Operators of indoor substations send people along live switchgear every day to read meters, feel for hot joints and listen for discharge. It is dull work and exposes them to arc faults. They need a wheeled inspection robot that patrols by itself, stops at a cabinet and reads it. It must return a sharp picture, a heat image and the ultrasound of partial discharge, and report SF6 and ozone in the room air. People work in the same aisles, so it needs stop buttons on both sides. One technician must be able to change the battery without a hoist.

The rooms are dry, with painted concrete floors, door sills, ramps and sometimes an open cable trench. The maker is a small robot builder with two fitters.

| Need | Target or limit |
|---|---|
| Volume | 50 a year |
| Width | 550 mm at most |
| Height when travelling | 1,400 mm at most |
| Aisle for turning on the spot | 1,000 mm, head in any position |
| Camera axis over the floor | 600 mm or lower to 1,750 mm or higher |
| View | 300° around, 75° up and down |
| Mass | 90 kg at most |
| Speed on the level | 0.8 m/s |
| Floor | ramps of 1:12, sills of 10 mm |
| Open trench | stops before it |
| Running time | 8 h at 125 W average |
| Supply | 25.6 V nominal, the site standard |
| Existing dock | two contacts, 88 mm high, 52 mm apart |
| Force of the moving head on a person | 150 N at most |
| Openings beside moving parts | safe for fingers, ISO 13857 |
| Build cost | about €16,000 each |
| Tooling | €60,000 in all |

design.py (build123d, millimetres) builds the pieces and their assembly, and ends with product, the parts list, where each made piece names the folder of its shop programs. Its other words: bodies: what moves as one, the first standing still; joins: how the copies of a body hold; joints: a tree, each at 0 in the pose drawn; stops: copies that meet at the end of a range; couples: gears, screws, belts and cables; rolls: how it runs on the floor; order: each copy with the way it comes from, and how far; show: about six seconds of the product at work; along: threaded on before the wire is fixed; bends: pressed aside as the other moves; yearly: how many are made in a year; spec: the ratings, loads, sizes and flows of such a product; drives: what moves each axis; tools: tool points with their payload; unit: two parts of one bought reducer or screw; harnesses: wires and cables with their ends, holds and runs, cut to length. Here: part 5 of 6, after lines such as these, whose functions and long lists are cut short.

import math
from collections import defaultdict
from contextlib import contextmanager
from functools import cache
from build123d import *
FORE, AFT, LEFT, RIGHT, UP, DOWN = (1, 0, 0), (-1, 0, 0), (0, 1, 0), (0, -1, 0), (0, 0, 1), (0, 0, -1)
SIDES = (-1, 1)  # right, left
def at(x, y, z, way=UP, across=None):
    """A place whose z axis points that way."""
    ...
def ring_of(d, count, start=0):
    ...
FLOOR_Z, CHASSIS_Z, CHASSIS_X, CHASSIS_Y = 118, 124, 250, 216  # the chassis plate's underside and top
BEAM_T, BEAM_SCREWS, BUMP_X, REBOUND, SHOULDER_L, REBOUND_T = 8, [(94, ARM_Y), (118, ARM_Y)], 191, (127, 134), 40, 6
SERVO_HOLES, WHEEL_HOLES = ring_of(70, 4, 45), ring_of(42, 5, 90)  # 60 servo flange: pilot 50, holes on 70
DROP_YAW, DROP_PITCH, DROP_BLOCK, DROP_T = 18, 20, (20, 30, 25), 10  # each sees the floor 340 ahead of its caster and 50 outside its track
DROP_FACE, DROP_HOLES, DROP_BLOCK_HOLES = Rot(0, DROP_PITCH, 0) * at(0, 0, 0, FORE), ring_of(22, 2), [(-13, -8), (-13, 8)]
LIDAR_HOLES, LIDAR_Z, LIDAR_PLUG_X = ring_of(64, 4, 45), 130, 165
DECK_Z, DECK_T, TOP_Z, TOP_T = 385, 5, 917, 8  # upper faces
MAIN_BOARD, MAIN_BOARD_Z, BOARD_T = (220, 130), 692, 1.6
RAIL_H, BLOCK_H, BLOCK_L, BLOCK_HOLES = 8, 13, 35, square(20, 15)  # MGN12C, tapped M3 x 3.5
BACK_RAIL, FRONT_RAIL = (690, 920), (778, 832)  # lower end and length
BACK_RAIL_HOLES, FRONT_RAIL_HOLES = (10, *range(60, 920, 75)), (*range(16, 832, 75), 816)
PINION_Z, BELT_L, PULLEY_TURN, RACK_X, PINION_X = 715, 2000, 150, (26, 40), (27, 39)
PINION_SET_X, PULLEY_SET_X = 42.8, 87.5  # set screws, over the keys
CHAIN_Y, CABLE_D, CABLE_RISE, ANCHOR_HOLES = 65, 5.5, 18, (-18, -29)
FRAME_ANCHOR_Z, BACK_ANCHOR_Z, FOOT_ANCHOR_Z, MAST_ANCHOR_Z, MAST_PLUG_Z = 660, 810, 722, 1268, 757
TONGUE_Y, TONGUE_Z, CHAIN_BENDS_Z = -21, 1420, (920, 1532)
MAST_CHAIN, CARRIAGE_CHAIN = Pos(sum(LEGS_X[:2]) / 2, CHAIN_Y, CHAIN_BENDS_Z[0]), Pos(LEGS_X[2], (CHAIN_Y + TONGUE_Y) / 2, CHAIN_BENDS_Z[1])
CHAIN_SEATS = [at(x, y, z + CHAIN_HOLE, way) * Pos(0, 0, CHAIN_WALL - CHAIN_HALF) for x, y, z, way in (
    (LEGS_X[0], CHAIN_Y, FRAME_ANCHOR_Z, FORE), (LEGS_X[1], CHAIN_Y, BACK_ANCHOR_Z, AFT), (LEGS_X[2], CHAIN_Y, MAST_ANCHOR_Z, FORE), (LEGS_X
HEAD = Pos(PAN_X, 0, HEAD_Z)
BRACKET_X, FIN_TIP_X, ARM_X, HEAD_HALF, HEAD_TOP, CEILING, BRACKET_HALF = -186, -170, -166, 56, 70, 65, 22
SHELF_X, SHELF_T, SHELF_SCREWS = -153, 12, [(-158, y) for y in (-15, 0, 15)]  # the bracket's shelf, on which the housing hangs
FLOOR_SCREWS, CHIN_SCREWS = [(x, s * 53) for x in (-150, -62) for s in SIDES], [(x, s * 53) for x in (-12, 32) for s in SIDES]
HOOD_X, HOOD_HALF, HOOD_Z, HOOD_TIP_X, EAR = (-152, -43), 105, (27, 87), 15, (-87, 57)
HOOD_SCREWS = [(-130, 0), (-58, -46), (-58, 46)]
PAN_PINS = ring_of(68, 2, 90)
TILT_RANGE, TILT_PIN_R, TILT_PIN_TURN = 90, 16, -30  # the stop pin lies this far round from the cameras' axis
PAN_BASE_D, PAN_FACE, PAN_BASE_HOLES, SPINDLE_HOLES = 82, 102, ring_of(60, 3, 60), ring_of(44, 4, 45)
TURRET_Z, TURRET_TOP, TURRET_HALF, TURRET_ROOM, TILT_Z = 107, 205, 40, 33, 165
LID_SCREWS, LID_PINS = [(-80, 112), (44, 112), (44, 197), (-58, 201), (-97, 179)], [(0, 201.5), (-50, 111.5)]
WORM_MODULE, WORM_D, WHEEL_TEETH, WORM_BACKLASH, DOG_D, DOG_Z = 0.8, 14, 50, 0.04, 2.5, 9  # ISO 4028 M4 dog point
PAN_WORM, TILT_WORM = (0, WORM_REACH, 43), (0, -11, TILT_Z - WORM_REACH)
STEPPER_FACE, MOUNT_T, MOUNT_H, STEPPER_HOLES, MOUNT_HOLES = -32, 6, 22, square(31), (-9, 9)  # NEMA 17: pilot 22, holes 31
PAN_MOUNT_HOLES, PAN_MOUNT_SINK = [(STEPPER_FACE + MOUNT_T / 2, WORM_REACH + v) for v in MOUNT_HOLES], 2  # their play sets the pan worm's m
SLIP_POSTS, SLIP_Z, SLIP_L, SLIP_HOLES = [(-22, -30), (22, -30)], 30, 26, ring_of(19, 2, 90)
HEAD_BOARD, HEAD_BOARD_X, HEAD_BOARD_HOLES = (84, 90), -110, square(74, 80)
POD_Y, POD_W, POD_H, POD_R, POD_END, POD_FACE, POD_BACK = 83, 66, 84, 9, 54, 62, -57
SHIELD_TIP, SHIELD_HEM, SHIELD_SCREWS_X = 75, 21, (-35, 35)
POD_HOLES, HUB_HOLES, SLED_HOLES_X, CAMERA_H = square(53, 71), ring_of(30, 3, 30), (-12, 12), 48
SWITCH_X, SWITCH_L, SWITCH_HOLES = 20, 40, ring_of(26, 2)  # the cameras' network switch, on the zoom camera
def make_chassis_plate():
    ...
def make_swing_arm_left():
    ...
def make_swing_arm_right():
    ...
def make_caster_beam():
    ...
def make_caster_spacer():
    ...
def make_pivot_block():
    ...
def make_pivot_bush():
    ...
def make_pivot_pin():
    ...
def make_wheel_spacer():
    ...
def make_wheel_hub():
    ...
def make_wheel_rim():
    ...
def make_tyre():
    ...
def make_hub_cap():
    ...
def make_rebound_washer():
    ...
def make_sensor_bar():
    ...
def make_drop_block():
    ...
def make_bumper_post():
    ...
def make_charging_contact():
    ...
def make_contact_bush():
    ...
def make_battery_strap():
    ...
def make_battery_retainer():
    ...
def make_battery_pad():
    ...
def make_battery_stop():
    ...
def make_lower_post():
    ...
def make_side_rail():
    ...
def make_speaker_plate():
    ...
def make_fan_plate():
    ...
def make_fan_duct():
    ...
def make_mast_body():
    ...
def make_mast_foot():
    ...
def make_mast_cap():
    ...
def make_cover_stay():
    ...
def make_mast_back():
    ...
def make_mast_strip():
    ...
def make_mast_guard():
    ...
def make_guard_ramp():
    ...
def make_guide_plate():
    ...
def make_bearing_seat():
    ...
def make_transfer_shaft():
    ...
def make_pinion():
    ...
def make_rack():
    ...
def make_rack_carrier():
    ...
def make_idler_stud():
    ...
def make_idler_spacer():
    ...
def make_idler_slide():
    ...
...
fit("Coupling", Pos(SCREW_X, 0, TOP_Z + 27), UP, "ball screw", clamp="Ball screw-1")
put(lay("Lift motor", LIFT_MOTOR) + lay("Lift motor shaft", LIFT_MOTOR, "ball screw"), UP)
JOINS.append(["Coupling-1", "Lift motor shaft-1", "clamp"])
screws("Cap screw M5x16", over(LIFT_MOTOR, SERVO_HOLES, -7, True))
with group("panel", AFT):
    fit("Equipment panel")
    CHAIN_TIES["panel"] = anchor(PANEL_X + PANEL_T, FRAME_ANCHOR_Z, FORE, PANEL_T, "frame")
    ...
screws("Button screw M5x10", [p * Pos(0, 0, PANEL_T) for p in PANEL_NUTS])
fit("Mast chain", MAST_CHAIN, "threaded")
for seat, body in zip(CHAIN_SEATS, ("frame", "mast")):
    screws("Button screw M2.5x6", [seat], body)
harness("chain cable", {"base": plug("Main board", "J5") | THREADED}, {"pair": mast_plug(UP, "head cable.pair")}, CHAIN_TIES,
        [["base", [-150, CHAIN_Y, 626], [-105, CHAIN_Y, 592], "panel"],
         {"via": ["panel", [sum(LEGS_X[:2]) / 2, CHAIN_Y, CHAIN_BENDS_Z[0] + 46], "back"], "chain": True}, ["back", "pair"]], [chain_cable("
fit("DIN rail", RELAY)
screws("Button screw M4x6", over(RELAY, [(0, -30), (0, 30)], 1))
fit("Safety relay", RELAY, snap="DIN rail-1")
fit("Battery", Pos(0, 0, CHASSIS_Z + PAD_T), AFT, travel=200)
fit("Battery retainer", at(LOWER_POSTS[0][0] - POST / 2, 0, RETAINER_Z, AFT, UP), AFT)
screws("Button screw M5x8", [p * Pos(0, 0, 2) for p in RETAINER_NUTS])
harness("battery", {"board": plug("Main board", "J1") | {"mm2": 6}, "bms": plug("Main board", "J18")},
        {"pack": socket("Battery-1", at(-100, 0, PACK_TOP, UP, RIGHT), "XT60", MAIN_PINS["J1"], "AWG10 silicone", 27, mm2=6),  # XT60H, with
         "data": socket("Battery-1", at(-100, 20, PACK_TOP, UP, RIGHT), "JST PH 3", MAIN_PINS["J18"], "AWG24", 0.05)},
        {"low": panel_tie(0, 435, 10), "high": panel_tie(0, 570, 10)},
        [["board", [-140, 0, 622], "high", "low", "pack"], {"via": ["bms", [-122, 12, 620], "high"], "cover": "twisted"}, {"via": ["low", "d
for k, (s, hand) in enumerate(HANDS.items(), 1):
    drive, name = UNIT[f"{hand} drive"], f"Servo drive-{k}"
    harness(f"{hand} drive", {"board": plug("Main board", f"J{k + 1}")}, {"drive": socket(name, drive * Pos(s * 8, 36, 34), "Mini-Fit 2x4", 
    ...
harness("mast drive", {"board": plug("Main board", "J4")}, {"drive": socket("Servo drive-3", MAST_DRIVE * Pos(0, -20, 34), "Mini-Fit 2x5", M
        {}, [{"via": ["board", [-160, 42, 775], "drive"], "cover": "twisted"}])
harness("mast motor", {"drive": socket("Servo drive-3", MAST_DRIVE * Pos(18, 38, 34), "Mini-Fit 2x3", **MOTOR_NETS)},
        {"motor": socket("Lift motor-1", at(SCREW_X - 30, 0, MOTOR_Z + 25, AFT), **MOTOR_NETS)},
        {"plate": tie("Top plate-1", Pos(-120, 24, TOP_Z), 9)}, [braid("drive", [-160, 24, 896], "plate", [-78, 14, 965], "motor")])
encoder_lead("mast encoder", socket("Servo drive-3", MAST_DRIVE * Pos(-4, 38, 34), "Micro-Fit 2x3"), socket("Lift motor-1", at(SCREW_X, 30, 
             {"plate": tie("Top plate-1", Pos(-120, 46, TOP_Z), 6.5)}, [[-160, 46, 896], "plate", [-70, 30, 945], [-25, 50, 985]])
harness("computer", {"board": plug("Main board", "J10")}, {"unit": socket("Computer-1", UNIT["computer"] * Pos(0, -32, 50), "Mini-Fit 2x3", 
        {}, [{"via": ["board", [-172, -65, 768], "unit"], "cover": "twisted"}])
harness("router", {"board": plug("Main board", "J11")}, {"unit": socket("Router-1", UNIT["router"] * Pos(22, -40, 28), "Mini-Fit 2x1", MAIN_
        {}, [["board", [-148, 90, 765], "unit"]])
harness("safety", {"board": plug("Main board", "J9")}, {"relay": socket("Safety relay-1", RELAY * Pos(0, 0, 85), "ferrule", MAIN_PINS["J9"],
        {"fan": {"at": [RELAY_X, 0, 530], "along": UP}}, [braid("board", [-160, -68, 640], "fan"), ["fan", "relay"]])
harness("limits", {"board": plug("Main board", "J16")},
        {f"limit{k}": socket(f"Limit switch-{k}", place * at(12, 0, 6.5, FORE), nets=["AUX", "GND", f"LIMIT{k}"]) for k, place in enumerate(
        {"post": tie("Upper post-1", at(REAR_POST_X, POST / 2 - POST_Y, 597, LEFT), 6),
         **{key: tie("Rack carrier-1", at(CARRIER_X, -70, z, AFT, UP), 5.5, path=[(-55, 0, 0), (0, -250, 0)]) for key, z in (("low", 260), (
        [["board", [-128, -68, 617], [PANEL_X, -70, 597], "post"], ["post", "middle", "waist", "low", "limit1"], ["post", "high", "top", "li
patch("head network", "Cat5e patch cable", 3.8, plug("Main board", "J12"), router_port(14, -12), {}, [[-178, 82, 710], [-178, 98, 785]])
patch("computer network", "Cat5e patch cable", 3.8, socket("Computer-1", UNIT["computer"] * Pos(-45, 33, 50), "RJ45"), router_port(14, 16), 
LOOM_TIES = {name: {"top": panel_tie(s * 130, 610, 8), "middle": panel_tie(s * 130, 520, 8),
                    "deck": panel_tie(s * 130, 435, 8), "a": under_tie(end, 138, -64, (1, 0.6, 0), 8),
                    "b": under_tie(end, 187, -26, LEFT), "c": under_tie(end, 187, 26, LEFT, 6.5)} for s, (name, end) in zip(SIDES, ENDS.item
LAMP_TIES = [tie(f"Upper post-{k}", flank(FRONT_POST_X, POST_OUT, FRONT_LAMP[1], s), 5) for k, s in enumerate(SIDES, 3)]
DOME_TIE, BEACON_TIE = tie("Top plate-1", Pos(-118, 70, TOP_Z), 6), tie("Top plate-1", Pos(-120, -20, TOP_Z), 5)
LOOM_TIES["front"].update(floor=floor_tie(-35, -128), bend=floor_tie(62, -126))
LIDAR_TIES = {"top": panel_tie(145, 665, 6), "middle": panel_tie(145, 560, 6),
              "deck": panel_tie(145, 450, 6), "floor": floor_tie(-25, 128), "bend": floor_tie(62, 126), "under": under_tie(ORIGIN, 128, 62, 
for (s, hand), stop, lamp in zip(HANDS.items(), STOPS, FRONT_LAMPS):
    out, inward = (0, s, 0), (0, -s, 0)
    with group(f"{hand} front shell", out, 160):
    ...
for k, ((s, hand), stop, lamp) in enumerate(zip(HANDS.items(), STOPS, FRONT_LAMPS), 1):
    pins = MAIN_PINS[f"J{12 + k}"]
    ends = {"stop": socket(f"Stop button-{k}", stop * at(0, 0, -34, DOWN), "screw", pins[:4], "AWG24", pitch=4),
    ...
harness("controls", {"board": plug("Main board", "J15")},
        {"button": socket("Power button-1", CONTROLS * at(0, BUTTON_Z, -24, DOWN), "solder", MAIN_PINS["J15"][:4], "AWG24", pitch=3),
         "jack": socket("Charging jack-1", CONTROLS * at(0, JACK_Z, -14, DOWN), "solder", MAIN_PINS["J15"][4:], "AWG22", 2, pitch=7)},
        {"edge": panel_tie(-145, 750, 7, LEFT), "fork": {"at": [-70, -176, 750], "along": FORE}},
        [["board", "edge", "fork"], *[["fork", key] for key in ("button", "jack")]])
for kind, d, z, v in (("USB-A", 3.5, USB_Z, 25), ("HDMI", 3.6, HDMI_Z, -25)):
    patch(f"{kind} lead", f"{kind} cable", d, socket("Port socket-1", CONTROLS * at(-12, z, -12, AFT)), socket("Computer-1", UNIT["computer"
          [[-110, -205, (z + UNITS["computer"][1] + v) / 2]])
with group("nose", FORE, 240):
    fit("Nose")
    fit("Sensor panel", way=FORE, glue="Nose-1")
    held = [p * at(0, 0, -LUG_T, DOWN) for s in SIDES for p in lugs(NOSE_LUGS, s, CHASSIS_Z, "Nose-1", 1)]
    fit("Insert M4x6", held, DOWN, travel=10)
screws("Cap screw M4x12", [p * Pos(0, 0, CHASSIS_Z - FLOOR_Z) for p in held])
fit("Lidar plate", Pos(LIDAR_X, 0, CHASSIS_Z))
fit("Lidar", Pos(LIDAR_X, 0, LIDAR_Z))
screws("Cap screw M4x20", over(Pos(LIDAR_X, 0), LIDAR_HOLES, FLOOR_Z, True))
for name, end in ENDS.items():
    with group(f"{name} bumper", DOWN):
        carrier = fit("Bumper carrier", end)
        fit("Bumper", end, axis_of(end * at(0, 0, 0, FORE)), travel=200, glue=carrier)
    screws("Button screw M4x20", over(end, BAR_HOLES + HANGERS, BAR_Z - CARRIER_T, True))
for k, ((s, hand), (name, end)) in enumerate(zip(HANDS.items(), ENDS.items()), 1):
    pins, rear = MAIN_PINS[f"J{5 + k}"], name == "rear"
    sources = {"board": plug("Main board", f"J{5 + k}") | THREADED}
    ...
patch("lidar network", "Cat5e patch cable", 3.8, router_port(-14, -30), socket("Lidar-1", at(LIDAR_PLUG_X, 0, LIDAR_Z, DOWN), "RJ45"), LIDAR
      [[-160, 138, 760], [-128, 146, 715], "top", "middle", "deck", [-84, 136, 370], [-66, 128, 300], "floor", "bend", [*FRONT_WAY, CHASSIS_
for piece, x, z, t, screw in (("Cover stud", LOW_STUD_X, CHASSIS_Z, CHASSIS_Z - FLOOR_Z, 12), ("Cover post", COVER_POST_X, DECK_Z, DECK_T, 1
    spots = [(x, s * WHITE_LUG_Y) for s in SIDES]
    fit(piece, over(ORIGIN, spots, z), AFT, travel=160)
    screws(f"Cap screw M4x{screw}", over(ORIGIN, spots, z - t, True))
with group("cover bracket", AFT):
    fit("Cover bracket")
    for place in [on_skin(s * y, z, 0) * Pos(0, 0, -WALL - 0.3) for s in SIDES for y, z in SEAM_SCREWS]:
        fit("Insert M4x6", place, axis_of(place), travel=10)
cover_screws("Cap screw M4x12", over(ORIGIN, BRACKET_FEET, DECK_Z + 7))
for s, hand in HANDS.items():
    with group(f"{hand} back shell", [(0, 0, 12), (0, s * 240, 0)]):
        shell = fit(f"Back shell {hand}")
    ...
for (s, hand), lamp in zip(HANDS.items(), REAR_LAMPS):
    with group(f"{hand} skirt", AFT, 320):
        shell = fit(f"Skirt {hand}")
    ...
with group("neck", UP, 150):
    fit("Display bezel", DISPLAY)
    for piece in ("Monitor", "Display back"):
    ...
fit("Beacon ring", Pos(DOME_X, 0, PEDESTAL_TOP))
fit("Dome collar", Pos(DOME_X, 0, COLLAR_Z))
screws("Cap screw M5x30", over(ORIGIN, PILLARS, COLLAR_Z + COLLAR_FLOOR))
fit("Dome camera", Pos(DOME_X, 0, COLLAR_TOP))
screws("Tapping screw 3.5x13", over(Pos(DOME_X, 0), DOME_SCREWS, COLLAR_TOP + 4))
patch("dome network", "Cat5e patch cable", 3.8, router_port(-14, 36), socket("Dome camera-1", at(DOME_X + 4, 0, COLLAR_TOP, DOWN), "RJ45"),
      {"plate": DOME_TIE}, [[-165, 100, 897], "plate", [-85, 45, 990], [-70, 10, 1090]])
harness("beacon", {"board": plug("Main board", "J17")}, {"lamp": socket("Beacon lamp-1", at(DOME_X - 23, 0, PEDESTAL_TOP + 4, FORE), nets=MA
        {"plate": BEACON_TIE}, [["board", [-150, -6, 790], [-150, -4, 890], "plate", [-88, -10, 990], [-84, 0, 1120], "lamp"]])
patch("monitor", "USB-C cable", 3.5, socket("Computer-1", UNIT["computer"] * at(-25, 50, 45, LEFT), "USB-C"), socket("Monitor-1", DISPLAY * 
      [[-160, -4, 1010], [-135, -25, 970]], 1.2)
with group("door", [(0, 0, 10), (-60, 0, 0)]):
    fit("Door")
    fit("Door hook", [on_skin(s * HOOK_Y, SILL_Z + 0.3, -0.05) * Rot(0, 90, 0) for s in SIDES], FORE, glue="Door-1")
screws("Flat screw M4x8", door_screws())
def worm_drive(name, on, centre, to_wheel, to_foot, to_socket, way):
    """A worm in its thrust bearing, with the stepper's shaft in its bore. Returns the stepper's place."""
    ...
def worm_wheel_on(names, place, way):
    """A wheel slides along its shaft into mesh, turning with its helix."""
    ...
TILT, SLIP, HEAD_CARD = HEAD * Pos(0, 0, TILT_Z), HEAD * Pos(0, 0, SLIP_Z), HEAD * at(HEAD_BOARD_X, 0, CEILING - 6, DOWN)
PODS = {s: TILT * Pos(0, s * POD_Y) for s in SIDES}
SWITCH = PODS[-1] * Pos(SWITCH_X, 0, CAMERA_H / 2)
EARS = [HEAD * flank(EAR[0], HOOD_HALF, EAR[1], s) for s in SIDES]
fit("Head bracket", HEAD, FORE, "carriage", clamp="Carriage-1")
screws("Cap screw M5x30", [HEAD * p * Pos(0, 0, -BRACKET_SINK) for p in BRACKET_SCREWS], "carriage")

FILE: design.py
with group("head", FORE):
    fit("Head housing", HEAD, body="carriage")
    PAN_MOTOR = worm_drive("pan worm", "carriage", PAN_WORM, RIGHT, UP, RIGHT, DOWN)
    # The mount is swung until the worm meets a gauge that stands in the pan base's dowel holes, and then tightened.
    screws("Button screw M3x10", over(HEAD, PAN_MOUNT_HOLES, HEAD_TOP - PAN_MOUNT_SINK), "carriage")
    with group("pan base", UP):
        fit("Pan base", HEAD, body="carriage")
        fit("Dowel 3x10", over(HEAD, PAN_PINS, HEAD_TOP - 4), DOWN, "carriage", press="Pan base-1")
        fit("Pan seal", HEAD * Pos(0, 0, PAN_FACE - 7), UP, "carriage", press="Pan base-1")
        bearing(6805, HEAD * Pos(0, 0, HEAD_TOP + 15), DOWN, "carriage", "pan")
        fit("Pan spacer", HEAD * Pos(0, 0, HEAD_TOP + 7), DOWN, "carriage")
        bearing(6805, HEAD * Pos(0, 0, HEAD_TOP), DOWN, "carriage", "pan")
    screws("Cap screw M4x12", over(HEAD, PAN_BASE_HOLES, CEILING, True), "carriage")
    with group("turret", UP):
        fit("Turret", HEAD, body="pan")
        fit("Dowel 3x10", [HEAD * at(x, TURRET_ROOM - 5, z, LEFT) for x, z in LID_PINS], LEFT, "pan", press="Turret-1")
        TURRET_TIE = tie("Turret-1", HEAD * at(18, 12, TILT_WORM[2] - MOUNT_H, UP, (1, 0.6, 0)), 6.5, "pan")
        TILT_ENCODER = TILT * at(0, -TURRET_ROOM, 0, LEFT)
        fit("Tilt encoder", TILT_ENCODER, LEFT, "pan", 80)
        screws("Cap screw M2x8", over(TILT_ENCODER, ring_of(31, 2), 3), "pan")
        TILT_MOTOR = worm_drive("tilt worm", "pan", TILT_WORM, UP, DOWN, LEFT, LEFT)
        screws("Flat screw M3x14", over(HEAD, [(STEPPER_FACE + MOUNT_T / 2, TILT_WORM[1] + v) for v in MOUNT_HOLES], TURRET_Z, True), "pan")
        fit("Pan spindle", HEAD, DOWN, "pan")
        fit("Rotor bush", HEAD * Pos(0, 0, SLIP_Z + SLIP_L - 1), DOWN, "pan", glue="Pan spindle-1")
        screws("Flat screw M3x10", over(HEAD, SPINDLE_HOLES, TURRET_Z - 4, True), "pan")
        bearing(6802, TILT * flank(0, TURRET_HALF - 5, 0, -1), RIGHT, "pan", "tilt")
        fit("Tilt shaft", TILT * at(0, 0, 0, LEFT, UP), LEFT, "tilt", 110)
        fit("Tilt magnet ring", TILT_ENCODER * Pos(0, 0, 4), LEFT, "tilt", 90, glue="Tilt wheel-1")  # on the end of the wheel's hub, which sets its gap
        worm_wheel_on(lay("Tilt wheel", TILT * at(0, TILT_WORM[1], 0, RIGHT, DOWN), "tilt"), TILT, LEFT)
        screws("Dog screw M4x8", [TILT * Pos(0, TILT_WORM[1] - DOG_Z, 13.6)], "tilt", [(0, 0, 30)])
        screws("Set screw M6x6", [HEAD * Pos(0, TILT_WORM[1] - DOG_Z, TURRET_TOP)], "pan")
    worm_wheel_on(lay("Pan wheel", HEAD * at(0, 0, PAN_WORM[2], UP, LEFT), "pan"), HEAD, DOWN)
    screws("Dog screw M4x8", [HEAD * at(0, -18.6, PAN_WORM[2] + DOG_Z, RIGHT)], "pan", [(0, -40, 0)])
    fit("Sensor hood", HEAD, AFT, "carriage", 200)
    screws("Flat screw M3x22", over(HEAD, HOOD_SCREWS, HOOD_Z[1]), "carriage")
    fit("Pan magnet ring", SLIP * Pos(0, 0, 4), DOWN, "pan", glue="Pan spindle-1")
    fit("Standoff M3x35", over(HEAD, SLIP_POSTS, CEILING, True), DOWN, "carriage")
    with group("slip ring", DOWN):  # its rotor's leads are drawn up the spindle into the open turret, and on through the tilt shaft
        fit("Slip ring plate", SLIP * Pos(0, 0, -2), body="carriage")
        fit("Pan encoder", SLIP * Rot(0, 0, -90), UP, "carriage")
        put(lay("Slip ring", SLIP * Pos(0, 0, -2), "carriage") + lay("Slip ring rotor", SLIP * Pos(0, 0, -2), "pan"), DOWN)
        screws("Cap screw M2x6", over(SLIP, SLIP_HOLES, -4, True), "carriage")
    JOINS.append(["Slip ring rotor-1", "Rotor bush-1", "press"])
    screws("Cap screw M3x8", over(SLIP, SLIP_POSTS, -2, True), "carriage")
    IN_POD, LINK = {"after": "@left pod", "keyed": "label"} | THREADED, dict(size=["AWG30 PTFE"] * 2 + [PAIR] * 6, amps=[0.7] * 2 + [0.05] * 6)
    LINK_NETS = {"uplink": HEAD_CARD_PINS["J7"], **{key: [f"{net}_{key.upper()}" for net in HEAD_CARD_PINS["J7"]] for key in ("thermal", "zoom")}}
    SWITCH_PORTS = {key: socket("Camera switch-1", SWITCH * at(-SWITCH_L / 2, v, 4, AFT), "JST SH 8", LINK_NETS[key], **LINK, **IN_POD) for key, v in zip(LINK_NETS, (11, 0, -11))}
    harness("turret", {"rotor": socket("Slip ring rotor-1", SLIP * Pos(0, 0, SLIP_L + 3), nets=HEAD_CARD_PINS["J2"] + HEAD_CARD_PINS["J7"]),
                       "port2": SWITCH_PORTS["thermal"], "port3": SWITCH_PORTS["zoom"]},
            {"motor": socket("Stepper-2", TILT_MOTOR * at(25, 0, -29.5, FORE), "JST PH 4", coils("TILT"), "AWG28 PTFE", 0.8),
             "encoder": socket("Tilt encoder-1", TILT_ENCODER * Pos(23, 0, 3) * Rot(0, 0, 90), "JST SH 3", HEAD_CARD_PINS["J2"][4:], "AWG30 PTFE"),
             "port1": SWITCH_PORTS["uplink"],
             "zoom": socket("Zoom camera-1", PODS[-1] * at(-26, -11, -8, AFT), "JST SH 8", LINK_NETS["zoom"], **LINK, **IN_POD),
             "thermal": socket("Thermal camera-1", PODS[1] * at(-20, 0, 0, AFT), "JST SH 8", LINK_NETS["thermal"], **LINK, **IN_POD)},
            {"floor": TURRET_TIE, "shaft": {"tie": "Tilt shaft-1", "at": in_head(9.5, 16, TILT_Z), "along": LEFT}, "bore": {"at": in_head(0, -24, TILT_Z), "along": LEFT}},
            [["rotor", in_head(0, 0, TURRET_Z), "floor"], {"via": ["floor", in_head(25, 26, 130), in_head(-40, 27, 132), "motor"], "cover": "twisted"},
             ["floor", in_head(38, -5, 150), "encoder"], ["floor", in_head(36, 24, 150), in_head(22, 28, 167), "shaft", "bore"],
             *[["bore", in_head(0, s * 50, TILT_Z), in_head(-20, s * 58, TILT_Z + z), in_head(-42, s * y, TILT_Z + 2 * z), key]
               for key, s, y, z in (("port1", -1, 62, 7), ("port2", -1, 72, 0), ("thermal", 1, 68, 0))], ["port3", in_head(-44, -POD_Y - 11, TILT_Z + 10), "zoom"]])
    HARNESSES[-1]["wires"].append(["GND", "rotor.8", "encoder.3", "AWG30 PTFE black", 0.05])
    fit("Turret lid", HEAD, LEFT, "pan")
    screws("Flat screw M3x12", [HEAD * at(x, TURRET_HALF, z, LEFT) for x, z in LID_SCREWS], "pan")
    bearing(6802, TILT * flank(0, TURRET_HALF - 5, 0, 1), LEFT, "pan", "tilt")
    for s, camera in zip(SIDES, ("Zoom camera", "Thermal camera")):
        pod, hub = PODS[s], TILT * at(0, s * TURRET_HALF, 0, (0, s, 0), (-s, 0, 0))
        with group(f"{HANDS[s]} pod", (0, s, 0)):
            fit("Pod tube", pod * Rot(0, 0, 90 + 90 * s), body="tilt")
            boss = fit("Pod hub", hub, (0, -s, 0), "tilt")
            screws("Flat screw M3x12", over(hub, HUB_HOLES, 1, True), "tilt")
            with group(camera.lower(), FORE, 110):
                for piece in ("Camera sled", camera):
                    fit(piece, pod, UP, "tilt")
                if s < 0:
                    fit("Camera switch", SWITCH, UP, "tilt")
                    screws("Cap screw M2x6", over(SWITCH, SWITCH_HOLES, 2), "tilt")
            if s > 0:
                TILT_PIN = fit("Dowel 3x10", hub * Rot(0, 0, -TILT_PIN_TURN) * Pos(-TILT_PIN_R, 0, -3), RIGHT, "tilt", press=boss)
            screws("Flat screw M3x25", over(pod, [(x, 0) for x in SLED_HOLES_X], -POD_H / 2, True), "tilt")
            front = fit("Pod front", pod, FORE, "tilt")
            fit("Glass window" if s < 0 else "Germanium window", pod * at(POD_FACE - 2.9, 0, 0, FORE), FORE, "tilt", glue=front)
            screws("Flat screw M3x14", over(pod * at(POD_FACE, 0, 0, FORE), POD_HOLES), "tilt")
        screws("Set screw M4x12", [hub * at(0, 18.8, 5.5, LEFT)], "tilt")
    for pod in PODS.values():
        fit("Pod back", pod, AFT, "tilt")
        screws("Flat screw M3x10", over(pod * at(POD_BACK, 0, 0, AFT), POD_HOLES), "tilt")
        fit("Sun shield", pod, UP, "tilt")
        screws("Button screw M3x6", over(pod, [(x, 0) for x in SHIELD_SCREWS_X], POD_H / 2 + 1.5), "tilt")
    fit("Standoff M3x6", over(HEAD_CARD, HEAD_BOARD_HOLES, -6), DOWN, "carriage")
    fit("Head board", HEAD_CARD, DOWN, "carriage")
    screws("Button screw M3x6", over(HEAD_CARD, HEAD_BOARD_HOLES, BOARD_T), "carriage")
    for ear in EARS:
        fit("Discharge microphone", ear, axis_of(ear), "carriage", glue="Sensor hood-1")
        fit("Microphone capsule", ear, axis_of(ear), "carriage", glue=BODIES["carriage"][-1])
    harness("slip ring", {"tilt": plug("Head board", "J2"), "cameras": plug("Head board", "J7")},
            {"unit": socket("Slip ring-1", SLIP * at(0, 0, -4, DOWN), "lead", HEAD_CARD_PINS["J2"] + HEAD_CARD_PINS["J7"], ["AWG28 PTFE"] * 8 + [PAIR] * 6,
                            [0.8] * 4 + [0.05] * 2 + LINK["amps"])},
            {}, [{"via": ["tilt", in_head(-62, 16, 22), in_head(-15, 4, 12), "unit"], "cover": "twisted"}, ["cameras", in_head(-105, -18, 22), in_head(-15, -4, 12), "unit"]])
    for name, ref, unit, place, by, size, amps, points in (
            ("pan motor", "J3", "Stepper-1", PAN_MOTOR * at(25, 0, -29.5, FORE), "JST PH 4", "AWG26", 0.8, [(-70, -23, 33), (-60, -16, 36)]),
            ("pan encoder", "J4", "Pan encoder-1", SLIP * at(0, -26, 2, RIGHT), "lead", "AWG28", 0.05, [(-78, -40, 32), (-15, -43, 30)]),
            *[(f"{hand} microphone", f"J{4 + k}", f"Discharge microphone-{k}", EARS[k - 1] * at(0, 0, -20, DOWN), "lead", "AWG28", 0.05, [(-100, s * 38, 35), (EAR[0], s * 54, 40)])
              for k, (s, hand) in enumerate(HANDS.items(), 1)]):
        harness(name, {"board": plug("Head board", ref)}, {"unit": socket(unit, place, by, HEAD_CARD_PINS[ref], size, amps)}, {},
                [{"via": ["board", *[in_head(*p) for p in points], "unit"], "cover": "twisted"}])
    fit("Chin cover", HEAD, DOWN, "carriage")
    screws("Button screw M2.5x20", over(HEAD, CHIN_SCREWS, -2, True), "carriage")
screws("Flat screw M4x16", over(HEAD, SHELF_SCREWS, HEAD_TOP), "carriage")
fit("Head floor", HEAD, DOWN, "carriage")
screws("Button screw M2.5x8", over(HEAD, FLOOR_SCREWS, 0, True), "carriage")


# ---------------------------------------------------------------- pieces
def thread(male, d, start, end, pitch=None):
    return {"male": male, "d": d, "pitch": pitch or {2: 0.4, 3: 0.5, 4: 0.7, 5: 0.8, 6: 1}[d], "from": start, "to": end}


def tapped(d, spots, start, end, pitch=None):
    return [thread(False, d, (u, v, start), (u, v, end), pitch) for u, v in spots]


def stud(d, start, end, pitch=None):
    return [thread(True, d, (0, 0, start), (0, 0, end), pitch)]


def bought(what, finish=None, grams=None, threads=None, material=None):
    return {k: v for k, v in dict(bought=what, finish=finish, grams=grams, threads=threads, material=material).items() if v}


MADE = {  # material, finish
    "Chassis plate": ("mild steel S235", "black paint"),
    "Lower post": ("aluminium 6063-T6", "black paint"),
    "Side rail": ("aluminium 6063-T6", "black paint"),
    "Sensor bar": ("aluminium 5052-H32", "black paint"),
    "Bumper post": ("aluminium 6061-T6", "black paint"),
    "Drop block": ("aluminium 6061-T6", "aluminium"),
    "Contact bush": ("acetal (POM)", "black plastic"),
    "Charging contact": ("copper", "nickel"),
    "Swing arm right": ("aluminium 6061-T6", "black paint"),
    "Pivot bush": ("phosphor bronze", "bronze"),
    "Wheel hub": ("steel C45", "blackened steel"),
    "Wheel spacer": ("aluminium 6061-T6", "aluminium"),
    "Pivot block": ("aluminium 6061-T6", "black paint"),
    "Pivot pin": ("stainless steel 303", "stainless steel"),
    "Wheel rim": ("aluminium 6061-T6", "#262626 paint"),
    "Tyre": ("rubber NR", "#303030 rubber"),
    "Hub cap": ("aluminium 6061-T6", "aluminium"),
    "Caster beam": ("mild steel S235", "black paint"),
    "Caster spacer": ("aluminium 6061-T6", "black paint"),
    "Rebound washer": ("rubber NR", "black rubber"),
    "Swing arm left": ("aluminium 6061-T6", "black paint"),
    "Arch liner": ("aluminium 5052-H32", "#333333 paint"),
    "Battery pad": ("PA12", "black plastic"),
    "Battery strap": ("aluminium 5052-H32", "aluminium"),
    "Battery retainer": ("aluminium 5052-H32", "aluminium"),
    "Battery stop": ("aluminium 5052-H32", "aluminium"),
    "Speaker plate": ("aluminium 5052-H32", "aluminium"),
    "Fan plate": ("aluminium 5052-H32", "aluminium"),
    "Fan duct": ("PA12", "black plastic"),
    "Bearing seat": ("aluminium 6061-T6", "aluminium"),
    "Rack carrier": ("mild steel S235", "zinc steel"),
    "Rack": ("steel C45", "blackened steel"),
    "Mast body": ("aluminium 6063-T6", "white paint"),
    "Chain anchor": ("aluminium 6061-T6", "aluminium"),
    "Transfer shaft": ("steel C45", "steel"),
    "Pinion": ("steel C45", "blackened steel"),
    "Idler stud": ("stainless steel 303", "stainless steel"),
    "Idler spacer": ("stainless steel 303", "stainless steel"),
    "Idler slide": ("aluminium 6061-T6", "aluminium"),
    "Carriage": ("aluminium 6061-T6", "aluminium"),
    "Belt clamp": ("aluminium 6061-T6", "aluminium"),
    "Guide plate": ("mild steel S235", "blackened steel"),
    "Mast foot": ("aluminium 6061-T6", "aluminium"),
    "Mast cap": ("aluminium 6061-T6", "white paint"),
    "Cover stay": ("aluminium 6061-T6", "aluminium"),
    "Mast back": ("aluminium 5052-H32", "white paint"),
    "Mast strip": ("aluminium 6063-T6", "white paint"),
    "Mast guard": ("aluminium 5052-H32", "#2b2b2b paint"),
    "Chain divider": ("galvanised steel DX51D", "zinc steel"),
    "Guard ramp": ("PA12", "#2b2b2b plastic"),
    "Upper deck": ("aluminium 5052-H32", "aluminium"),
    "Upper post": ("aluminium 6063-T6", "black paint"),
    "Screw housing": ("aluminium 6061-T6", "aluminium"),
    "Top plate": ("aluminium 5052-H32", "aluminium"),
    "Pillar": ("aluminium 6061-T6", "aluminium"),
    "Top buffer": ("rubber NR", "black rubber"),
    "Link plate": ("aluminium 5052-H32", "aluminium"),
    "Equipment panel": ("aluminium 5052-H32", "aluminium"),
    "Main board": ("FR4", "green plastic"),
    "Front shell right": ("ABS", "#55524f paint"),
    "Front panel right": ("ABS", "#2b2b2b paint"),
    "Front lens right": ("resin", "#3848e0 plastic"),
    "Stop cup": ("ABS", "black plastic"),
    "Cover lug": ("ABS", "white plastic"),
    "Control plate": ("aluminium 5052-H32", "#8a8a86 paint"),
    "Front shell left": ("ABS", "#55524f paint"),
    "Front panel left": ("ABS", "#2b2b2b paint"),
    "Front lens left": ("resin", "#3848e0 plastic"),
    "Skirt right": ("ABS", "white paint"),
    "Rear lens right": ("resin", "#b4ccff plastic"),
    "Skirt left": ("ABS", "white paint"),
    "Rear lens left": ("resin", "#b4ccff plastic"),
    "Nose": ("ABS", "white paint"),
    "Sensor panel": ("ABS", "#1c1c1c plastic"),
    "Lidar plate": ("aluminium 5052-H32", "black paint"),
    "Bumper carrier": ("mild steel S235", "black paint"),
    "Cover stud": ("aluminium 6061-T6", "aluminium"),
    "Cover post": ("aluminium 6061-T6", "aluminium"),
    "Cover bracket": ("PA12", "white plastic"),
    "Cover fork": ("ABS", "white plastic"),
    "Back shell right": ("ABS", "white paint"),
    "Door boss": ("ABS", "white plastic"),
    "Back shell left": ("ABS", "white paint"),
    "Display bezel": ("ABS", "white paint"),
    "Display back": ("ABS", "white paint"),
    "Display yoke": ("steel DC01", "zinc steel"),
    "Neck": ("PA12", "white paint"),
    "Beacon tongue": ("acrylic", "#c8504c plastic"),
    "Beacon ring": ("acrylic", "#c8504c plastic"),
    "Dome collar": ("ABS", "#e6e0d4 paint"),
    "Door": ("ABS", "white paint"),
    "Door hook": ("ABS", "white plastic"),
    "Head bracket": ("aluminium 6061-T6", "white paint"),
    "Head housing": ("aluminium 6061-T6", "white paint"),
    "Stepper mount": ("aluminium 6061-T6", "aluminium"),
    "Worm": ("steel C45", "steel"),
    "Worm spacer": ("aluminium 6061-T6", "aluminium"),
    "Pan base": ("aluminium 6061-T6", "white paint"),
    "Pan spacer": ("aluminium 6061-T6", "aluminium"),
    "Pan wheel": ("phosphor bronze", "bronze"),
    "Sensor hood": ("PA12", "white paint"),
    "Turret": ("aluminium 6061-T6", "white paint"),
    "Pan spindle": ("stainless steel 303", "stainless steel"),
    "Rotor bush": ("rubber NBR", "black rubber"),
    "Tilt wheel": ("phosphor bronze", "bronze"),
    "Tilt shaft": ("stainless steel 303", "stainless steel"),
    "Turret lid": ("aluminium 6061-T6", "white paint"),
    "Pod tube": ("aluminium 6063-T6", "white paint"),
    "Pod hub": ("aluminium 6061-T6", "white paint"),
    "Camera sled": ("aluminium 6061-T6", "aluminium"),
    "Pod front": ("aluminium 6061-T6", "white paint"),
    "Pod back": ("aluminium 5052-H32", "white paint"),
    "Sun shield": ("aluminium 5052-H32", "white paint"),
    "Slip ring plate": ("aluminium 5052-H32", "aluminium"),
    "Head board": ("FR4", "green plastic"),
    "Head floor": ("aluminium 5052-H32", "white paint"),
    "Chin cover": ("ABS", "#2a2220 plastic"),
}
PIECES = {
    **{name: {"folder": name.lower().replace(" ", "_"), "material": material, "finish": finish} for name, (material, finish) in MADE.items()},
    "Flat screw M8x25": bought("ISO10642 M8x25"),
    "Slot nut": bought("T-slot nut M5, slot 8", "zinc steel", 5, tapped(5, [(0, 0)], -0.6, -6.2)),
    "Grommet strip": bought("self-adhesive slotted grommet strip for 6 mm plate, cut to 103", "white plastic", 1.5, material="PA6"),
    "Clinch nut M4": bought("CLINCH M4"),
    "Ultrasonic sensor": bought("ultrasonic range sensor M16, 5 V, with a second, switching output", "black plastic", 18, stud(16, 0, -18, 1)),
    "Panel nut M16": bought("panel nut M16x1", "zinc steel", 4, tapped(16, [(0, 0)], 0, 4, 1)),
    "Flat screw M4x12": bought("ISO10642 M4x12"),
    "Flat screw M4x16": bought("ISO10642 M4x16"),
    "Drop sensor": bought("time-of-flight range sensor 5 V, 250 Hz, switching output", "black plastic", 8),
    "Cap screw M3x8": bought("ISO4762 M3x8"),
    "Cap screw M3x10": bought("ISO4762 M3x10"),
    "Insulating washer": bought("nylon washer 6.2 x 18 x 2", "white plastic", 1, material="PA6"),
    "Nut M6": bought("ISO4032 M6"),
    "Caster plate": bought("swivel caster 75, polyurethane, 93 high, plate 60 x 60", "zinc steel", 130),
    "Caster fork": bought("swivel caster 75, polyurethane, 93 high, plate 60 x 60", "zinc steel", 130),
    "Caster wheel": bought("swivel caster 75, polyurethane, 93 high, plate 60 x 60", "dark grey rubber", 120),
    "Lock washer M6": bought("serrated lock washer 6.4 x 10 x 1", "blackened steel", 0.4, material="spring steel"),
    "Button screw M6x10": bought("ISO7380 M6x10"),
    "Button screw M6x35": bought("ISO7380 M6x35"),
    "Bearing 6905 outer": bought("sealed ball bearing 6905, 25 x 42 x 9", "steel", 28),
    "Bearing 6905 inner": bought("sealed ball bearing 6905, 25 x 42 x 9", "steel", 14),
    "Circlip 25": bought("circlip DIN 471 25 x 1.2", "blackened steel", 2, material="spring steel"),
    "Gearmotor": bought("brushless servo gearmotor 24 V 150 W 3000 rpm, 25:1 planetary gearbox, encoder and 0.25 Nm spring brake, flange 60", "black paint", 2170, tapped(5, SERVO_HOLES, 0, -12)),
    "Gearmotor shaft": bought("brushless servo gearmotor 24 V 150 W 3000 rpm, 25:1 planetary gearbox, encoder and 0.25 Nm spring brake, flange 60", "steel", 80),
    "Cap screw M5x30": bought("ISO4762 M5x30"),
    "E-clip 8": bought("DIN6799 8"),
    "Wheel screw M5x12": bought("ISO7380 M5x12", "blackened steel"),
    "Cap screw M6x16": bought("ISO4762 M6x16"),
    "Bump stop": bought("FOOT 16x8"),
    "Shoulder screw": bought(f"shoulder screw ISO 7379 8 x {SHOULDER_L}, M6", "blackened steel", 23, stud(6, 0, -11)),
    "Wide washer M8": bought("wide washer ISO 7093 M8, 8.4 x 24 x 2", "zinc steel", 6.2),
    "Thin nut M6": bought("ISO4035 M6"),
    "Pressure foot": bought("levelling foot M6 x 20 with rubber sole 20", "zinc steel", 12, stud(6, 9, 29)),
    "Clinch nut M6": bought("CLINCH M6"),
    "Battery": bought("LiFePO4 battery pack 25.6 V 50 Ah with BMS protection, thermistor, CAN fuel gauge and 30 A fuse", "#27408b paint", 11500),
    "Button screw M5x8": bought("ISO7380 M5x8"),
    "Cap screw M4x12": bought("ISO4762 M4x12"),
    "Cap screw M4x16": bought("ISO4762 M4x16"),
    "Speaker": bought("loudspeaker 60, 8 ohm 3 W", "black plastic", 80),
    "Button screw M4x8": bought("ISO7380 M4x8"),
    "Fan": bought("fan 60 x 15, 24 V 2 W", "black plastic", 45),
    "Cap screw M4x20": bought("ISO4762 M4x20"),
    "Cap screw M4x25": bought("ISO4762 M4x25"),
    "Button screw M5x10": bought("ISO7380 M5x10"),
    "Bearing 6000 outer": bought("BEARING 6000"),
    "Bearing 6000 inner": bought("BEARING 6000"),
    "Cap screw M4x10": bought("ISO4762 M4x10"),
    "Ball screw": bought("ball screw 16 x 5 with flanged nut, machined ends", "steel", 1150, stud(12, TOP_Z + 15, TOP_Z + 26, 1)),
    "Ball nut": bought("ball screw 16 x 5 with flanged nut, machined ends", "steel", 190),
    "Lower buffer": bought("rubber buffer 30 x 45 with M6 stud", "black rubber", 45, stud(6, 0, -6), material="rubber NR"),
    "Limit switch": bought("inductive limit switch 24 V NPN, range 5 mm on all metals", "black plastic", 15),
    "Cap screw M3x16": bought("ISO4762 M3x16"),
    "Button screw M4x10": bought("ISO7380 M4x10"),
    "Button screw M4x20": bought("ISO7380 M4x20"),
    "Tie mount": bought("self-adhesive cable tie mount 12 x 12", "white plastic", 0.4, material="PA6"),
    "Front rail": bought("miniature linear guide size 12 with MGN12C blocks", "steel", 530),
    "Drive pulley": bought("timing pulley HTD 5M, 30 teeth, bore 10", "aluminium", 55, [thread(False, 4, (13, 0, PULLEY_SET_X), (5, 0, PULLEY_SET_X))]),
    "Key 3x16": bought("parallel key DIN 6885 A 3 x 3 x 16", "steel", 1.1),
    "Idler pulley": bought("timing idler HTD 5M, 30 teeth, bearing seat 28 with shoulder and clip groove", "aluminium", 35),
    "Bearing 6902 outer": bought("BEARING 6902"),
    "Bearing 6902 inner": bought("BEARING 6902"),
    "Bore circlip 28": bought("circlip DIN 472 28 x 1.2", "blackened steel", 1.8, material="spring steel"),
    "Cap screw M6x25": bought("ISO4762 M6x25"),
    "Wide washer M4": bought("wide washer ISO 7093 M4, 4.3 x 12 x 1", "zinc steel", 0.8),
    "Cap screw M5x16": bought("ISO4762 M5x16"),

    "Belt": bought(f"timing belt HTD {BELT_L}-5M-9", "black rubber", 70, material="rubber CR"),
    "Clinch standoff M4x14": bought("STANDOFF M4x14"),
    "Cap screw M3x12": bought("ISO4762 M3x12"),
    "Guide block": bought("miniature linear guide size 12 with MGN12C blocks", "steel", 34, tapped(3, BLOCK_HOLES, BLOCK_H, BLOCK_H - 3.5)),
    "Lock washer M3": bought("lock washer DIN 7980 M3", "blackened steel", 0.1, material="spring steel"),
    "Button screw M3x10": bought("ISO7380 M3x10"),
    "Button screw M3x8": bought("ISO7380 M3x8"),
    "Dowel 4x16": bought("ISO2338 4x16"),
    "Carriage chain": bought("one-piece band energy chain 12 x 12, radius 43", "black plastic", 40, material="PA6"),
    "Back rail": bought("miniature linear guide size 12 with MGN12C blocks", "steel", 600),
    "Flat screw M4x20": bought("ISO10642 M4x20"),
    "Cap screw M3x20": bought("ISO4762 M3x20"),
    "Flat screw M3x20": bought("ISO10642 M3x20"),
    "Cap screw M5x12": bought("ISO4762 M5x12"),
    "Cap screw M5x20": bought("ISO4762 M5x20"),
    "Button screw M4x6": bought("ISO7380 M4x6"),
    "Cap screw M8x25": bought("ISO4762 M8x25"),
    "Bearing 7001 outer": bought("angular contact ball bearing 7001, 12 x 28 x 8", "steel", 14),
    "Bearing 7001 inner": bought("angular contact ball bearing 7001, 12 x 28 x 8", "steel", 7),
    "Cap screw M5x18": bought("ISO4762 M5x18"),
    "Lock nut M12": bought("bearing lock nut M12x1", "steel", 10, tapped(12, [(0, 0)], 0, 8, 1)),
    "Coupling": bought("bellows clamp coupling 30 x 32, bores 10 and 14", "aluminium", 45),
    "Lift motor": bought("brushless servo motor 24 V 200 W 0.64 Nm, absolute encoder and power-off brake, flange 60", "black paint", 1300),
    "Lift motor shaft": bought("brushless servo motor 24 V 200 W 0.64 Nm, absolute encoder and power-off brake, flange 60", "steel", 55),
    "Servo drive": bought("servo drive 24 V (18 to 36) 10 A, 25 A peak, CANopen, two-channel STO, logic supply, brake output with release input", "dark grey paint", 320),
    "Computer": bought("fanless computer 24 V (9 to 36) 30 W with CAN", "aluminium", 850),
    "Router": bought("wireless router with 5-port PoE switch 24 V 6 W", "dark grey paint", 250),
    "Standoff M3x10": bought("hexagon spacer M3 x 10, male and female", "brass", 1.9, stud(3, 0, -4.5) + tapped(3, [(0, 0)], 10, 1)),
    "Mast chain": bought("one-piece band energy chain 12 x 12, radius 46", "black plastic", 45, material="PA6"),
    "DIN rail": bought("DIN rail 35 x 7.5, 76 long", "zinc steel", 26),
    "Safety relay": bought("configurable safety relay 24 V with CAN: stop, edge, scanner, sonar, reset and feedback inputs, three delayed outputs", "#e0b818 plastic", 240, material="PA6"),
    "Air sensor": bought("air sensor module 5 V with 3.3 V UART: SF6, ozone, humidity, temperature", "grey plastic", 50),
    "Front strip right": bought("side-bending LED strip lamp, blue, 24 V 1 W, self-adhesive, cut to 4 x 210", "white plastic", 4),
    "Front strip left": bought("side-bending LED strip lamp, blue, 24 V 1 W, self-adhesive, cut to 4 x 210", "white plastic", 4),
    "Rear strip right": bought("side-bending LED strip lamp, blue, 24 V 1 W, self-adhesive, cut to 8 x 270", "white plastic", 4),
    "Rear strip left": bought("side-bending LED strip lamp, blue, 24 V 1 W, self-adhesive, cut to 8 x 270", "white plastic", 4),
    "Stop button": bought("emergency stop button 22 mm, twist release, two NC contacts", "#d8405a plastic", 35, stud(22, 0, -14, 1)),
    "Panel nut M22": bought("panel nut M22x1", "zinc steel", 8, tapped(22, [(0, 0)], 0, 5, 1)),
    "Power button": bought("latching push button 16 mm with green lamp 24 V", "#58f0b0 plastic", 15, stud(16, 0, -14, 1)),
    "Push button": bought("momentary push button 16 mm, 36 V 2 A", "stainless steel", 15, stud(16, 0, -14, 1)),
    "Charging jack": bought("DC panel jack 5.5 x 2.5, 5 A", "black plastic", 5, stud(8, 0, -10, 0.75)),
    "Panel nut M8": bought("panel nut M8x0.75", "zinc steel", 2, tapped(8, [(0, 0)], 0, 4, 0.75)),
    "Port socket": bought("USB-A and HDMI panel socket with leads", "black plastic", 40, tapped(2, ring_of(16, 2), 0, -6)),
    "Cap screw M2x6": bought("ISO4762 M2x6"),
    "Insert M4x6": bought("INSERT M4x6"),
    "Lidar": bought("lidar 360 degrees with two field outputs, Ethernet, 24 V PoE 6 W", "#14242c plastic", 550, tapped(4, LIDAR_HOLES, 0, 10)),
    "Bumper": bought("safety edge 15 x 19, switching within 2 of its 10 stroke, bent to shape, 8k2 end resistor", "#242424 rubber", 180, material="rubber EPDM"),
    "Standoff M4x12": bought("hexagon spacer M4 x 12, male and female", "brass", 3.8, stud(4, 0, -6) + tapped(4, [(0, 0)], 12, 1)),
    "Monitor": bought("open-frame touch monitor 10.1 inch, USB-C 6 W", "#101014 plastic", 650),
    "Tapping screw 2.9x19": bought("TAPPING 2.9x19"),
    "Clinch nut M3": bought("CLINCH M3"),
    "Tapping screw 3.5x9.5": bought("TAPPING 3.5x9.5"),
    "Button screw M3x6": bought("ISO7380 M3x6"),
    "Beacon lamp": bought("LED ring red 24 V 2 W", "white plastic", 12),
    "Dome camera": bought("dome camera 2 MP with microphone, 24 V PoE 5 W", "#18181c plastic", 450),
    "Tapping screw 3.5x13": bought("TAPPING 3.5x13"),
    "Flat screw M4x8": bought("ISO10642 M4x8"),
    "Bearing 6900 outer": bought("BEARING 6900"),
    "Bearing 6900 inner": bought("BEARING 6900"),
    "Circlip 10": bought("circlip DIN 471 10 x 1", "blackened steel", 0.3, material="spring steel"),
    "Stepper": bought("stepper motor NEMA 17 x 34, 0.26 Nm, 0.8 A", "black paint", 215, tapped(3, STEPPER_HOLES, 0, -5)),
    "Stepper shaft": bought("stepper motor NEMA 17 x 34, 0.26 Nm, 0.8 A", "steel", 7),
    "Set screw M3x4": bought("ISO4026 M3x4"),
    "Flat screw M3x10": bought("ISO10642 M3x10"),
    "Pan seal": bought("radial shaft seal 28 x 40 x 7", "black rubber", 8, material="rubber NBR"),
    "Bearing 6805 outer": bought("BEARING 6805"),
    "Bearing 6805 inner": bought("BEARING 6805"),
    "Flat screw M3x22": bought("ISO10642 M3x22"),
    "Dowel 3x10": bought("ISO2338 3x10"),
    "Tilt encoder": bought("off-axis magnetic encoder 3.3 V PWM, ring bore 15", "green plastic", 6),
    "Cap screw M2x8": bought("ISO4762 M2x8"),
    "Flat screw M3x14": bought("ISO10642 M3x14"),
    "Bearing 6802 outer": bought("BEARING 6802"),
    "Bearing 6802 inner": bought("BEARING 6802"),
    "Tilt magnet ring": bought("off-axis magnetic encoder 3.3 V PWM, ring bore 15", "blackened steel", 5),
    "Set screw M4x6": bought("ISO4026 M4x6"),
    "Dog screw M4x8": bought("set screw with dog point ISO 4028 M4x8", "blackened steel", 0.5, stud(4, 0, -6)),
    "Set screw M6x6": bought("ISO4026 M6x6"),
    "Flat screw M3x12": bought("ISO10642 M3x12"),
    "Zoom camera": bought("zoom block network camera 2 MP 25x, 12 V 4 W", "black paint", 210, tapped(3, [(x, 0) for x in SLED_HOLES_X], -CAMERA_H / 2, 8 - CAMERA_H / 2)
                          + tapped(2, [(SWITCH_X + u, v) for u, v in SWITCH_HOLES], CAMERA_H / 2, CAMERA_H / 2 - 5)),
    "Camera switch": bought("miniature 3-port 100 Mbit Ethernet switch, 12 V 1 W, supply passed on to its ports", "green plastic", 12),
    "Flat screw M3x25": bought("ISO10642 M3x25"),
    "Glass window": bought("coated glass window 45 x 2", "clear", 8, material="glass"),
    "Set screw M4x12": bought("ISO4026 M4x12"),
    "Thermal camera": bought("thermal network camera module 256 x 192 with lens, Ethernet, 12 V 2 W", "black paint", 130, tapped(3, [(x, 0) for x in SLED_HOLES_X], -CAMERA_H / 2, 8 - CAMERA_H / 2)),
    "Germanium window": bought("germanium window 45 x 2", "#30283c plastic", 17, material="glass"),
    "Pan magnet ring": bought("off-axis magnetic encoder 3.3 V PWM, ring bore 25", "blackened steel", 9),
    "Standoff M3x35": bought("hexagon spacer M3 x 35, male and female", "brass", 6.6, stud(3, 0, -4.5) + tapped(3, [(0, 0)], 35, 23)),
    "Pan encoder": bought("off-axis magnetic encoder 3.3 V PWM, ring bore 25", "green plastic", 6, tapped(2, ring_of(19, 2), 0, 3)),
    "Slip ring": bought("capsule slip ring 12.5, 18 circuits of 1.5 A, 100 Mbit Ethernet", "black plastic", 10),
    "Slip ring rotor": bought("capsule slip ring 12.5, 18 circuits of 1.5 A, 100 Mbit Ethernet", "black plastic", 3),
    "Cap screw M5x40": bought("ISO4762 M5x40"),
    "Standoff M3x6": bought("hexagon spacer M3 x 6, male and female", "brass", 1.1, stud(3, 0, -4.5) + tapped(3, [(0, 0)], 6, 1)),
    "Discharge microphone": bought("ultrasonic partial discharge microphone 40 kHz, 3.3 V", "#2a2224 plastic", 30),
    "Microphone capsule": bought("sintered microphone screen 11", "aluminium", 1),
    "Button screw M2.5x8": bought("ISO7380 M2.5x8"),
    "Button screw M2.5x6": bought("ISO7380 M2.5x6"),
    "Button screw M2.5x20": bought("ISO7380 M2.5x20"),
}
for name in ("Circlip 10", "Circlip 25", "Bore circlip 28", "Mast chain", "Carriage chain", "Grommet strip"):
    PIECES[name]["flexible"] = True


def copies(piece, shape):
    return [place * shape for place in PLACES[piece]]


if __name__ == "__main__":
    assembly = Compound(children=[
        *copies("Chassis plate", make_chassis_plate()),  # Chassis plate
        *copies("Grommet strip", make_grommet_strip()),  # Grommet strip
        *copies("Lower post", make_lower_post()),  # Lower post
        *copies("Side rail", make_side_rail()),  # Side rail
        *copies("Flat screw M8x25", make_screw("Flat", 8, 25)),  # Flat screw M8x25
        *copies("Slot nut", make_slot_nut()),  # Slot nut
        *copies("Sensor bar", make_sensor_bar()),  # Sensor bar
        *copies("Clinch nut M4", make_stepped((5.4, -0.9, 0), (7.9, 0, 2), bore=4)),  # Clinch nut M4
        *copies("Ultrasonic sensor", make_stepped((16, -18, 0), (19, 0, 14))),  # Ultrasonic sensor
        *copies("Panel nut M16", make_nut(16, 19, 4)),  # Panel nut M16
        *copies("Bumper post", make_bumper_post()),  # Bumper post
        *copies("Drop block", make_drop_block()),  # Drop block
        *copies("Flat screw M4x12", make_screw("Flat", 4, 12)),  # Flat screw M4x12
        *copies("Flat screw M4x16", make_screw("Flat", 4, 16)),  # Flat screw M4x16
        *copies("Drop sensor", make_lugged(30, 16, DROP_T, DROP_HOLES, 3, 4)),  # Drop sensor
        *copies("Cap screw M3x8", make_screw("Cap", 3, 8)),  # Cap screw M3x8
        *copies("Cap screw M3x10", make_screw("Cap", 3, 10)),  # Cap screw M3x10
        *copies("Contact bush", make_contact_bush()),  # Contact bush
        *copies("Charging contact", make_charging_contact()),  # Charging contact
        *copies("Insulating washer", make_ring(6.2, 18, 0, 2)),  # Insulating washer
        *copies("Nut M6", make_nut(6, 10, 5.2)),  # Nut M6
        *copies("Caster plate", make_caster_plate()),  # Caster plate
        *copies("Caster fork", make_caster_fork()),  # Caster fork
        *copies("Caster wheel", make_caster_wheel()),  # Caster wheel
        *copies("Lock washer M6", make_ring(6.4, 10, 0, 1)),  # Lock washer M6
        *copies("Button screw M6x10", make_screw("Button", 6, 10)),  # Button screw M6x10
        *copies("Button screw M6x35", make_screw("Button", 6, 35)),  # Button screw M6x35
        *copies("Swing arm right", make_swing_arm_right()),  # Swing arm right
        *copies("Pivot bush", make_pivot_bush()),  # Pivot bush
        *copies("Bearing 6905 outer", make_bearing("outer", 25, 42, 9)),  # Bearing 6905 outer
        *copies("Bearing 6905 inner", make_bearing("inner", 25, 42, 9)),  # Bearing 6905 inner
        *copies("Wheel hub", make_wheel_hub()),  # Wheel hub
        *copies("Circlip 25", make_clip(23.9, 30, 1.2, 3)),  # Circlip 25
        *copies("Wheel spacer", make_wheel_spacer()),  # Wheel spacer
        *copies("Gearmotor", make_gearmotor()),  # Gearmotor
        *copies("Gearmotor shaft", make_gearmotor_shaft()),  # Gearmotor shaft
        *copies("Cap screw M5x30", make_screw("Cap", 5, 30)),  # Cap screw M5x30
        *copies("Pivot block", make_pivot_block()),  # Pivot block
        *copies("Pivot pin", make_pivot_pin()),  # Pivot pin
        *copies("E-clip 8", make_clip(8, 16, 1, 6.5)),  # E-clip 8
        *copies("Wheel rim", make_wheel_rim()),  # Wheel rim
        *copies("Tyre", make_tyre()),  # Tyre
        *copies("Hub cap", make_hub_cap()),  # Hub cap
        *copies("Wheel screw M5x12", make_screw("Button", 5, 12)),  # Wheel screw M5x12
        *copies("Cap screw M6x16", make_screw("Cap", 6, 16)),  # Cap screw M6x16
        *copies("Bump stop", make_bump_stop()),  # Bump stop
        *copies("Caster beam", make_caster_beam()),  # Caster beam
        *copies("Caster spacer", make_caster_spacer()),  # Caster spacer
        *copies("Shoulder screw", make_shoulder_screw()),  # Shoulder screw
        *copies("Wide washer M8", make_ring(8.4, 24, 0, 2)),  # Wide washer M8
        *copies("Rebound washer", make_rebound_washer()),  # Rebound washer
        *copies("Thin nut M6", make_nut(6, 10, 3)),  # Thin nut M6
        *copies("Pressure foot", make_pressure_foot()),  # Pressure foot
        *copies("Clinch nut M6", make_stepped((8.7, -0.9, 0), (11, 0, 4), bore=6)),  # Clinch nut M6
        *copies("Swing arm left", make_swing_arm_left()),  # Swing arm left
        *copies("Arch liner", make_arch_liner()),  # Arch liner
        *copies("Battery pad", make_battery_pad()),  # Battery pad
        *copies("Battery", make_battery()),  # Battery
        *copies("Battery strap", make_battery_strap()),  # Battery strap
        *copies("Button screw M5x8", make_screw("Button", 5, 8)),  # Button screw M5x8
        *copies("Battery retainer", make_battery_retainer()),  # Battery retainer
        *copies("Battery stop", make_battery_stop()),  # Battery stop
        *copies("Cap screw M4x12", make_screw("Cap", 4, 12)),  # Cap screw M4x12
        *copies("Cap screw M4x16", make_screw("Cap", 4, 16)),  # Cap screw M4x16
        *copies("Speaker plate", make_speaker_plate()),  # Speaker plate
        *copies("Speaker", make_speaker()),  # Speaker
        *copies("Button screw M4x8", make_screw("Button", 4, 8)),  # Button screw M4x8
        *copies("Fan plate", make_fan_plate()),  # Fan plate
        *copies("Fan duct", make_fan_duct()),  # Fan duct
        *copies("Fan", make_fan()),  # Fan
        *copies("Cap screw M4x20", make_screw("Cap", 4, 20)),  # Cap screw M4x20
        *copies("Cap screw M4x25", make_screw("Cap", 4, 25)),  # Cap screw M4x25
        *copies("Button screw M5x10", make_screw("Button", 5, 10)),  # Button screw M5x10
        *copies("Bearing seat", make_bearing_seat()),  # Bearing seat
        *copies("Bearing 6000 outer", make_bearing("outer", 10, 26, 8)),  # Bearing 6000 outer
        *copies("Bearing 6000 inner", make_bearing("inner", 10, 26, 8)),  # Bearing 6000 inner
        *copies("Cap screw M4x10", make_screw("Cap", 4, 10)),  # Cap screw M4x10
        *copies("Ball screw", make_stepped((10, CHASSIS_Z + 1, 144), (16, 144, TOP_Z), (12, TOP_Z, TOP_Z + 26), (10, TOP_Z + 26, TOP_Z + 40))),  # Ball screw
        *copies("Ball nut", make_ball_nut()),  # Ball nut
        *copies("Lower buffer", make_stepped((6, -6, 0), (30, 0, 45))),  # Lower buffer
        *copies("Rack carrier", make_rack_carrier()),  # Rack carrier
        *copies("Rack", make_rack()),  # Rack
        *copies("Limit switch", make_lugged(24, 22, 13, [(6, -7), (6, 7)], 3)),  # Limit switch
        *copies("Cap screw M3x16", make_screw("Cap", 3, 16)),  # Cap screw M3x16
        *copies("Mast body", make_mast_body()),  # Mast body
        *copies("Chain anchor", make_chain_anchor()),  # Chain anchor
        *copies("Button screw M4x10", make_screw("Button", 4, 10)),  # Button screw M4x10
        *copies("Button screw M4x20", make_screw("Button", 4, 20)),  # Button screw M4x20
        *copies("Tie mount", make_tie_mount()),  # Tie mount
        *copies("Front rail", make_rail(FRONT_RAIL[1], FRONT_RAIL_HOLES)),  # Front rail
        *copies("Transfer shaft", make_transfer_shaft()),  # Transfer shaft
        *copies("Pinion", make_pinion()),  # Pinion
        *copies("Drive pulley", make_drive_pulley()),  # Drive pulley
        *copies("Key 3x16", make_key()),  # Key 3x16
        *copies("Idler pulley", make_idler_pulley()),  # Idler pulley
        *copies("Idler stud", make_idler_stud()),  # Idler stud
        *copies("Idler spacer", make_idler_spacer()),  # Idler spacer
        *copies("Idler slide", make_idler_slide()),  # Idler slide
        *copies("Bearing 6902 outer", make_bearing("outer", 15, 28, 7)),  # Bearing 6902 outer
        *copies("Bearing 6902 inner", make_bearing("inner", 15, 28, 7)),  # Bearing 6902 inner
        *copies("Bore circlip 28", make_clip(24, 29.4, 1.2, 8)),  # Bore circlip 28
        *copies("Cap screw M6x25", make_screw("Cap", 6, 25)),  # Cap screw M6x25
        *copies("Wide washer M4", make_ring(4.3, 12, 0, 1)),  # Wide washer M4
        *copies("Cap screw M5x16", make_screw("Cap", 5, 16)),  # Cap screw M5x16
        *copies("Belt", make_belt()),  # Belt
        *copies("Carriage", make_carriage()),  # Carriage
        *copies("Clinch standoff M4x14", make_ring(4, 7.1, 0, 14)),  # Clinch standoff M4x14
        *copies("Cap screw M3x12", make_screw("Cap", 3, 12)),  # Cap screw M3x12
        *copies("Guide block", make_guide_block()),  # Guide block
        *copies("Lock washer M3", make_ring(3.1, 5.6, 0, 1)),  # Lock washer M3
        *copies("Button screw M3x10", make_screw("Button", 3, 10)),  # Button screw M3x10
        *copies("Belt clamp", make_belt_clamp()),  # Belt clamp
        *copies("Button screw M3x8", make_screw("Button", 3, 8)),  # Button screw M3x8
        *copies("Dowel 4x16", make_dowel(4, 16)),  # Dowel 4x16
        *copies("Carriage chain", make_chain(CHAIN_Y - TONGUE_Y, CHAIN_BENDS_Z[1] - TONGUE_Z, CHAIN_BENDS_Z[1] - MAST_ANCHOR_Z, [CARRIAGE_CHAIN.inverse() * p for p in CHAIN_SEATS[2:]])),  # Carriage chain
        *copies("Back rail", make_rail(BACK_RAIL[1], BACK_RAIL_HOLES)),  # Back rail
        *copies("Guide plate", make_guide_plate()),  # Guide plate
        *copies("Mast foot", make_mast_foot()),  # Mast foot
        *copies("Mast cap", make_mast_cap()),  # Mast cap
        *copies("Cover stay", make_cover_stay()),  # Cover stay
        *copies("Flat screw M4x20", make_screw("Flat", 4, 20)),  # Flat screw M4x20
        *copies("Cap screw M3x20", make_screw("Cap", 3, 20)),  # Cap screw M3x20
        *copies("Flat screw M3x20", make_screw("Flat", 3, 20)),  # Flat screw M3x20
        *copies("Mast back", make_mast_back()),  # Mast back
        *copies("Mast strip", make_mast_strip()),  # Mast strip
        *copies("Cap screw M5x12", make_screw("Cap", 5, 12)),  # Cap screw M5x12
        *copies("Cap screw M5x20", make_screw("Cap", 5, 20)),  # Cap screw M5x20
        *copies("Mast guard", make_mast_guard()),  # Mast guard
        *copies("Chain divider", make_chain_divider()),  # Chain divider
        *copies("Guard ramp", make_guard_ramp()),  # Guard ramp
        *copies("Button screw M4x6", make_screw("Button", 4, 6)),  # Button screw M4x6
